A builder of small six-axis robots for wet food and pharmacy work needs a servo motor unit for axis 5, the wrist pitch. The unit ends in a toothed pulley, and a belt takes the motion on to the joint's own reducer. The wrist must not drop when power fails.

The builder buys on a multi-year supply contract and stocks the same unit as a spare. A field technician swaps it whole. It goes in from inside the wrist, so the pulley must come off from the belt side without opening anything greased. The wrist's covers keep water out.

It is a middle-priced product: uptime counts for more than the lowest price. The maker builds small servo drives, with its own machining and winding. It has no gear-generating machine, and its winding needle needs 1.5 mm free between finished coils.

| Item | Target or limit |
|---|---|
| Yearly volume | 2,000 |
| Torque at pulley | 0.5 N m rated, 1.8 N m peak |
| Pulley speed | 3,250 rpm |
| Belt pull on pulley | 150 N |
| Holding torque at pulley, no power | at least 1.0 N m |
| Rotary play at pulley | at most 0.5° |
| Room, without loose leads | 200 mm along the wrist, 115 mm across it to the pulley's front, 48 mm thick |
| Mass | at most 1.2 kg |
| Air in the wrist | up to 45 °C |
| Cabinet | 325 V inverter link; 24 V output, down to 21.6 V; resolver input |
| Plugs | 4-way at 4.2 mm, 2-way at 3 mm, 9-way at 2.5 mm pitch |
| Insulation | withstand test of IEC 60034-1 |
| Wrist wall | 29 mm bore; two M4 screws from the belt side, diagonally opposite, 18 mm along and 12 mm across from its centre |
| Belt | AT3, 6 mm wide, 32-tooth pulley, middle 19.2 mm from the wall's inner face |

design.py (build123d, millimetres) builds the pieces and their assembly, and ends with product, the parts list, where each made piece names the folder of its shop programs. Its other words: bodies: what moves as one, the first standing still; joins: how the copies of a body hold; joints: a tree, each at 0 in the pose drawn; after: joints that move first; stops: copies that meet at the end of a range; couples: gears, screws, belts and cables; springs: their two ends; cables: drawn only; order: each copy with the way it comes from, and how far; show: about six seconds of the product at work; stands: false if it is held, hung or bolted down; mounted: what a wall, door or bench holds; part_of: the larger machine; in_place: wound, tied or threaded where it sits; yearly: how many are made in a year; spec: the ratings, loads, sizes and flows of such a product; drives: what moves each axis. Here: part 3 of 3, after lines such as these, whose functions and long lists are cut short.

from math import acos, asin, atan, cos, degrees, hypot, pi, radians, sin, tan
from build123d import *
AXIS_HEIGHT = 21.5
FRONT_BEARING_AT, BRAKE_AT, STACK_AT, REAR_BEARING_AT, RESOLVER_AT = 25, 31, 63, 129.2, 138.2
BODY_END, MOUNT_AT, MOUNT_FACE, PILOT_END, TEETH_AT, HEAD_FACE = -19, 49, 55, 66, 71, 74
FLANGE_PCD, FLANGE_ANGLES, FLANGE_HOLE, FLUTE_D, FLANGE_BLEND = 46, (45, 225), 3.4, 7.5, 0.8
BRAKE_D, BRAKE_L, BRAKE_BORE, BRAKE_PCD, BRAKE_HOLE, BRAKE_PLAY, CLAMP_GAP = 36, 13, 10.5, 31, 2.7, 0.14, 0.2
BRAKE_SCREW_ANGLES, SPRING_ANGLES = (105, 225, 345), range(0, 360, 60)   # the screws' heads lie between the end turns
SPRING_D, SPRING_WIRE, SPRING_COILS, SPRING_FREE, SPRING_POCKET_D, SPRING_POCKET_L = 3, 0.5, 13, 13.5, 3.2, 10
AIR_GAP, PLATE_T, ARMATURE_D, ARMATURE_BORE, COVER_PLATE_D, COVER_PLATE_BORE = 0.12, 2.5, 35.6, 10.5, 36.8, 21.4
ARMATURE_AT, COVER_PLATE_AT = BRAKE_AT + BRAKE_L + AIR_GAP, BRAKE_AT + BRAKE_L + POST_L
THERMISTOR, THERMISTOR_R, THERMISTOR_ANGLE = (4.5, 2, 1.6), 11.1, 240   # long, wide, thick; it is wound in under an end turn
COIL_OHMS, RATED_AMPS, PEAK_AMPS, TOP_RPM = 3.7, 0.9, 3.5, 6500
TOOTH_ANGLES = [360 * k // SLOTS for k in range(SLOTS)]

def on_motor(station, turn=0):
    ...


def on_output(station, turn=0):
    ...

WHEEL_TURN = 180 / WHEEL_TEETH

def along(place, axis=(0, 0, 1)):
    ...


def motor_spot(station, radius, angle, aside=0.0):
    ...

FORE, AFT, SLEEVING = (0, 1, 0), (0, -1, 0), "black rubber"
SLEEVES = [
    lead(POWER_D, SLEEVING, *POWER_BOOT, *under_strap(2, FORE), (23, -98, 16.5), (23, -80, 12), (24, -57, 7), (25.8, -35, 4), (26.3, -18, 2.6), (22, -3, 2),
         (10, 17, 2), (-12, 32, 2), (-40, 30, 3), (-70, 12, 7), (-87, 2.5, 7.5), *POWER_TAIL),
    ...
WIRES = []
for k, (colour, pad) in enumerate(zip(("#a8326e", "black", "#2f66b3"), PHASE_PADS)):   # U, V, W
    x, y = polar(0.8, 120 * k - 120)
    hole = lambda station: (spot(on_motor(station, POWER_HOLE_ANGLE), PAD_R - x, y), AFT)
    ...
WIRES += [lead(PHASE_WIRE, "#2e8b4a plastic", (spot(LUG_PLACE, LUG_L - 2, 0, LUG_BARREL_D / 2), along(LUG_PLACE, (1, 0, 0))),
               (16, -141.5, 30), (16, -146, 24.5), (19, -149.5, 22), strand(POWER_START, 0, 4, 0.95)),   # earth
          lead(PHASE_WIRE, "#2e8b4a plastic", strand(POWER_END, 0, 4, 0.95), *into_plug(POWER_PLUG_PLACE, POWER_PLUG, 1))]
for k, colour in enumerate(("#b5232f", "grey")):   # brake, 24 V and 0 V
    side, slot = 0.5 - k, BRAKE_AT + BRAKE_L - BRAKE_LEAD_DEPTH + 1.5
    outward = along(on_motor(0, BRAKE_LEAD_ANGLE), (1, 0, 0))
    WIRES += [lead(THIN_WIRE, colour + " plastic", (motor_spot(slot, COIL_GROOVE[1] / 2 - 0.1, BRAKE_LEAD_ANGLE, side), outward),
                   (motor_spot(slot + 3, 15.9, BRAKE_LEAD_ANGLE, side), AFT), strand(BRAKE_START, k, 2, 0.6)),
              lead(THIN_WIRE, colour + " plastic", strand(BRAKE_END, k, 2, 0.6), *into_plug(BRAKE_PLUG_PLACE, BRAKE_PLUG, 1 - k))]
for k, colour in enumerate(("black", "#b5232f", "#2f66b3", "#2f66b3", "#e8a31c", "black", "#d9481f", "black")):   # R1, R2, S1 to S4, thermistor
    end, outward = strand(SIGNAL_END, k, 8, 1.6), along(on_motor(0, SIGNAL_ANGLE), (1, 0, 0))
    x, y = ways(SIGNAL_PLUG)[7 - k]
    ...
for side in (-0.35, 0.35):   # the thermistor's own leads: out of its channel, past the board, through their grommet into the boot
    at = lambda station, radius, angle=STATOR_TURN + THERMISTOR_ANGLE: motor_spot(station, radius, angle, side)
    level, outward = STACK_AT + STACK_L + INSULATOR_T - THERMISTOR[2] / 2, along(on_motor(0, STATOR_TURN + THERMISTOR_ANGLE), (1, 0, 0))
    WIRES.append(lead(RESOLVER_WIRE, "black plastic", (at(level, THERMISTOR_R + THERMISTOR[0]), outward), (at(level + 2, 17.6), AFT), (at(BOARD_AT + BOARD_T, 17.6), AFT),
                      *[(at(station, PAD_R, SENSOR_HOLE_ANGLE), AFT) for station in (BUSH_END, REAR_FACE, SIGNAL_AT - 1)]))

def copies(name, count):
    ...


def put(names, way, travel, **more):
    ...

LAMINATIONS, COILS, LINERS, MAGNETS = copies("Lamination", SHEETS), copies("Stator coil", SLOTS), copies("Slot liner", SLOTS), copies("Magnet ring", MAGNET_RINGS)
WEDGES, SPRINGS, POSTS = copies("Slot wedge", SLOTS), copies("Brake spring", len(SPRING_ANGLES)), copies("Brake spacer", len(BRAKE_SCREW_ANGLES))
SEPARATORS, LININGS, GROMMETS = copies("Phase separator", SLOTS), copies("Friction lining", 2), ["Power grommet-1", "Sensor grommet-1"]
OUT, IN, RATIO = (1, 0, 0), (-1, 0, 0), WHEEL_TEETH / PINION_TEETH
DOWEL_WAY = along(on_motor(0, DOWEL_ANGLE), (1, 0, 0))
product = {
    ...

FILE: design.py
    "joins": [
        ["Pulley-1", "Pulley rim-1", "stake"], ["Pulley-1", "Pulley rim-2", "stake"],
        ["Wheel bearing inner ring-1", "Output shaft-1", "press"],
        ["Pulley bearing outer ring-1", "Gear housing-1", "press"], ["Output seal-1", "Gear housing-1", "press"],
        ["Bearing circlip-1", "Gear housing-1", "snap"], ["Cover circlip-1", "Gear housing-1", "snap"],
        ["Brake hub-1", "Rotor shaft-1", "glue"], *[[lining, "Friction disc-1", "glue"] for lining in LININGS],
        ["Front dowel-1", "Front adapter-1", "press"], ["Stack dowel-1", "Barrel-1", "press"], ["Rear dowel-1", "Rear shield-1", "press"],
        ["Front bearing inner ring-1", "Rotor shaft-1", "press"], ["Rear bearing inner ring-1", "Rotor shaft-1", "press"],
        *[[magnet, "Rotor shaft-1", "glue"] for magnet in MAGNETS], *[["Magnet sleeve-1", magnet, "glue"] for magnet in MAGNETS],
        # The resolver's nut and all screws except the earth screw are set with threadlocker; only that of two shaft screws is listed
        ["Pulley screw-1", "Output shaft-1", "glue"], ["Pinion screw-1", "Rotor shaft-1", "glue"],
        ["Pinion seal-1", "Front adapter-1", "press"], ["Brake coil-1", "Brake body-1", "glue"],
        *[[a, b, "glue"] for a, b in zip(LAMINATIONS, LAMINATIONS[1:])],   # bonding varnish
        *[[sheet, "Barrel-1", "press"] for sheet in LAMINATIONS],   # the shrink fit carries torque and heat, and earths the stack
        *[[liner, LAMINATIONS[0], "glue"] for liner in LINERS], *[[film, coil, "glue"] for films in (WEDGES, SEPARATORS) for film, coil in zip(films, COILS)],   # impregnating resin
        ["End insulator-1", LAMINATIONS[0], "glue"], ["End insulator-2", LAMINATIONS[-1], "glue"],   # impregnating resin
        *[[coil, "End insulator-2", "tie"] for coil in COILS], *[[coil, "Connection board-1", "solder"] for coil in COILS],
        ["Connection board-1", "End insulator-2", "glue"], ["Thermistor-1", "End insulator-2", "glue"], ["Thermistor-1", COILS[TOOTH_ANGLES.index(THERMISTOR_ANGLE)], "glue"],
        ["Cap-1", "Resolver housing-1", "snap"], *[[grommet, "Resolver housing-1", "press"] for grommet in GROMMETS], ["Cable strap-1", "Barrel-1", "tie"],
    ],
    "joints": [
        {"name": "output", "type": "hinge", "on": "frame", "moves": "output", "at": [TEETH_AT, 0, AXIS_HEIGHT], "axis": OUT, "after": {"brake": AIR_GAP}},
        {"name": "rotor", "type": "hinge", "on": "frame", "moves": "rotor", "at": [0, -STACK_AT, AXIS_HEIGHT], "axis": FORE},
        {"name": "brake", "type": "slide", "on": "frame", "moves": "armature", "at": [0, -ARMATURE_AT, AXIS_HEIGHT], "axis": FORE, "range": [0, AIR_GAP]},
    ],
    "stops": [{"joint": "brake", "at": 0, "between": ["Armature plate-1", LININGS[0]]}, {"joint": "brake", "at": AIR_GAP, "between": ["Armature plate-1", "Brake body-1"]}],
    "couples": [{"follows": "rotor", "drive": "output", "ratio": RATIO, "between": ["Bevel pinion-1", "Bevel wheel-1"]}],
    "springs": [{"copy": spring, "from": ["frame", motor_spot(BRAKE_AT + BRAKE_L - SPRING_POCKET_L, BRAKE_PCD / 2, a)], "to": ["armature", motor_spot(ARMATURE_AT, BRAKE_PCD / 2, a)]}
                for spring, a in zip(SPRINGS, SPRING_ANGLES)],
    # The motor gives 0.29 N m rated and 1.07 peak; the bevel pair passes 95% and the seals take 0.03, which leaves 0.52 and 2.0.
    # Through belt and 50:1 reducer the wrist's rated load asks 0.28 N m here, and its top speed 3230 rpm.
    "drives": [{"joint": "output", "by": [COILS[0], MAGNETS[0]], "rated": 0.5, "peak": 1.8, "speed": TOP_RPM * 6 / RATIO, "brake": True}],
    # Supply rails, all fused in the robot's cabinet, where the stop button cuts inverter and brake current:
    #   inverter, 325 V link, 0.9 A rated, 3.5 A peak for 1 s (its I2t limit): power plug, power lead, connection board, six coils in star; earth to the lug
    #   brake output, 24 V 0.4 A: brake plug, brake lead, brake coil; without current the springs hold the rotor
    #   resolver converter, 7 V 10 kHz 50 mA: resolver plug, signal lead, six wires to the resolver, two to the thermistor, which trips the inverter at 140 C
    "cables": SLEEVES + WIRES,
    "order": [
        put("Front adapter-1", FORE, 30), put("Front dowel-1", DOWEL_WAY, 10),
        put(["Front bearing outer ring-1", "Front bearing inner ring-1"], AFT, 30),
        {"group": "brake magnet", "steps": [put("Brake body-1", AFT, 20), put("Brake coil-1", AFT, 15)]},
        put("@brake magnet", AFT, 25),
        put(SPRINGS, AFT, 15), put(POSTS, AFT, 10), put("Armature plate-1", AFT, 10),
        {"group": "rotor", "steps": [put("Rotor shaft-1", AFT, 150), *[put(magnet, FORE, 110) for magnet in MAGNETS[::-1]], put("Magnet sleeve-1", FORE, 110),
                                     put("Key-2", OUT, 10), put("Brake hub-1", FORE, 45)]},
        put("@rotor", AFT, 45),   # the bearing's inner ring is backed from the front
        {"group": "disc", "steps": [put("Friction disc-1", AFT, 10), put(LININGS[0], FORE, 10), put(LININGS[1], AFT, 10)]},
        put("@disc", AFT, 115), put("Cover plate-1", AFT, 115), put(copies("Brake screw", 3), AFT, 30),
        put("Pinion shim-1", FORE, 15), put("Pinion seal-1", FORE, 15), put("Bevel pinion-1", FORE, 20), put("Pinion screw-1", FORE, 15),
        {"group": "stator", "steps": [*[put(sheet, AFT, 5) for sheet in LAMINATIONS], put("End insulator-1", FORE, 10), put("End insulator-2", AFT, 10), put(LINERS, AFT, 65),
                                      put("Thermistor-1", AFT, 10), {"put": COILS, "in_place": "wound"}, put(WEDGES, AFT, 70), put(SEPARATORS, AFT, 70),
                                      put("Connection board-1", AFT, 15),
                                      {"group": "barrel", "steps": [put("Barrel-1", FORE, 85), put("Stack dowel-1", DOWEL_WAY, 10)]}, put("@barrel", FORE, 85)]},
        put("@stator", AFT, 120),
        put(["Rear bearing outer ring-1", "Rear bearing inner ring-1"], AFT, 35),
        {"group": "shield", "steps": [put("Rear shield-1", AFT, 35), put("Rear dowel-1", AFT, 15)]}, put("@shield", AFT, 35),
        put("Wave washer-1", AFT, 30), put("Resolver housing-1", AFT, 30),
        put(copies("Tie washer", 2), AFT, 25), put(copies("Tie screw", 2), AFT, 120),
        put(GROMMETS, AFT, 25), put("Earth lug-1", AFT, 25), put("Earth lock washer-1", AFT, 25), put("Earth screw-1", AFT, 30),
        put("Resolver rotor-1", AFT, 25), put("Resolver nut-1", AFT, 10), put("Resolver stator-1", AFT, 25), put("Resolver set screw-1", IN, 15),
        put("Dome-1", AFT, 10), put("Cap-1", AFT, 15),
        {"group": "gearhead", "steps": [
            put("Gear housing-1", FORE, 30),
            put(["Pulley bearing outer ring-1", "Pulley bearing inner ring-1"], OUT, 20),
            put("Bearing shim-1", OUT, 15), put("Bearing circlip-1", OUT, 15), put("Output seal-1", OUT, 10),
            {"group": "shaft", "steps": [put("Output shaft-1", OUT, 80), put(["Wheel bearing outer ring-1", "Wheel bearing inner ring-1"], IN, 20),
                                         put("Key-1", along(on_output(0, WHEEL_TURN), (1, 0, 0)), 10), put("Bevel wheel-1", IN, 15), put("End disc-1", IN, 10),
                                         put("End screw-1", IN, 15), put("Backlash shim-1", OUT, 25)]},
            put("@shaft", IN, 100), put("Seal sleeve-1", OUT, 20),
            {"group": "pulley", "steps": [put("Pulley-1", IN, 20), put("Pulley rim-1", IN, 15), put("Pulley rim-2", OUT, 10)]},
            put("@pulley", OUT, 15), put("Pulley screw-1", OUT, 20)]},
        put("Flange O-ring-1", FORE, 20), put("@gearhead", FORE, 20),
        *[{"put": [screw], "path": [[0, -10, 0], along(on_motor(0, a), (15, 0, 0))]} for screw, a in zip(copies("Flange screw", 2), FLANGE_ANGLES)],
        {"group": "cover", "steps": [put("Gear cover-1", IN, 10), put("Cover O-ring-1", IN, 10)]},
        put("@cover", IN, 15), put("Cover circlip-1", IN, 10),   # after the mesh is checked and greased
        put(["Power plug-1", "Brake plug-1", "Resolver plug-1"], (0, 0, 1), 30),
        {"put": ["Cable strap-1", "Cable tie-1"], "in_place": "tied"},
    ],
    "show": [{"move": {"brake": AIR_GAP}, "seconds": 0.4}, {"move": {"output": 720}, "seconds": 2.6}, {"move": {"output": -360}, "seconds": 2.6}, {"move": {"brake": 0}, "seconds": 0.4}],
    "spec": {"grams": 1060, "volts": 325, "watts": 180,
             "loads": [{"on": "Pulley-1", "newtons": 150, "way": FORE}, {"joint": "output", "newton_metres": 1.8}]},
}
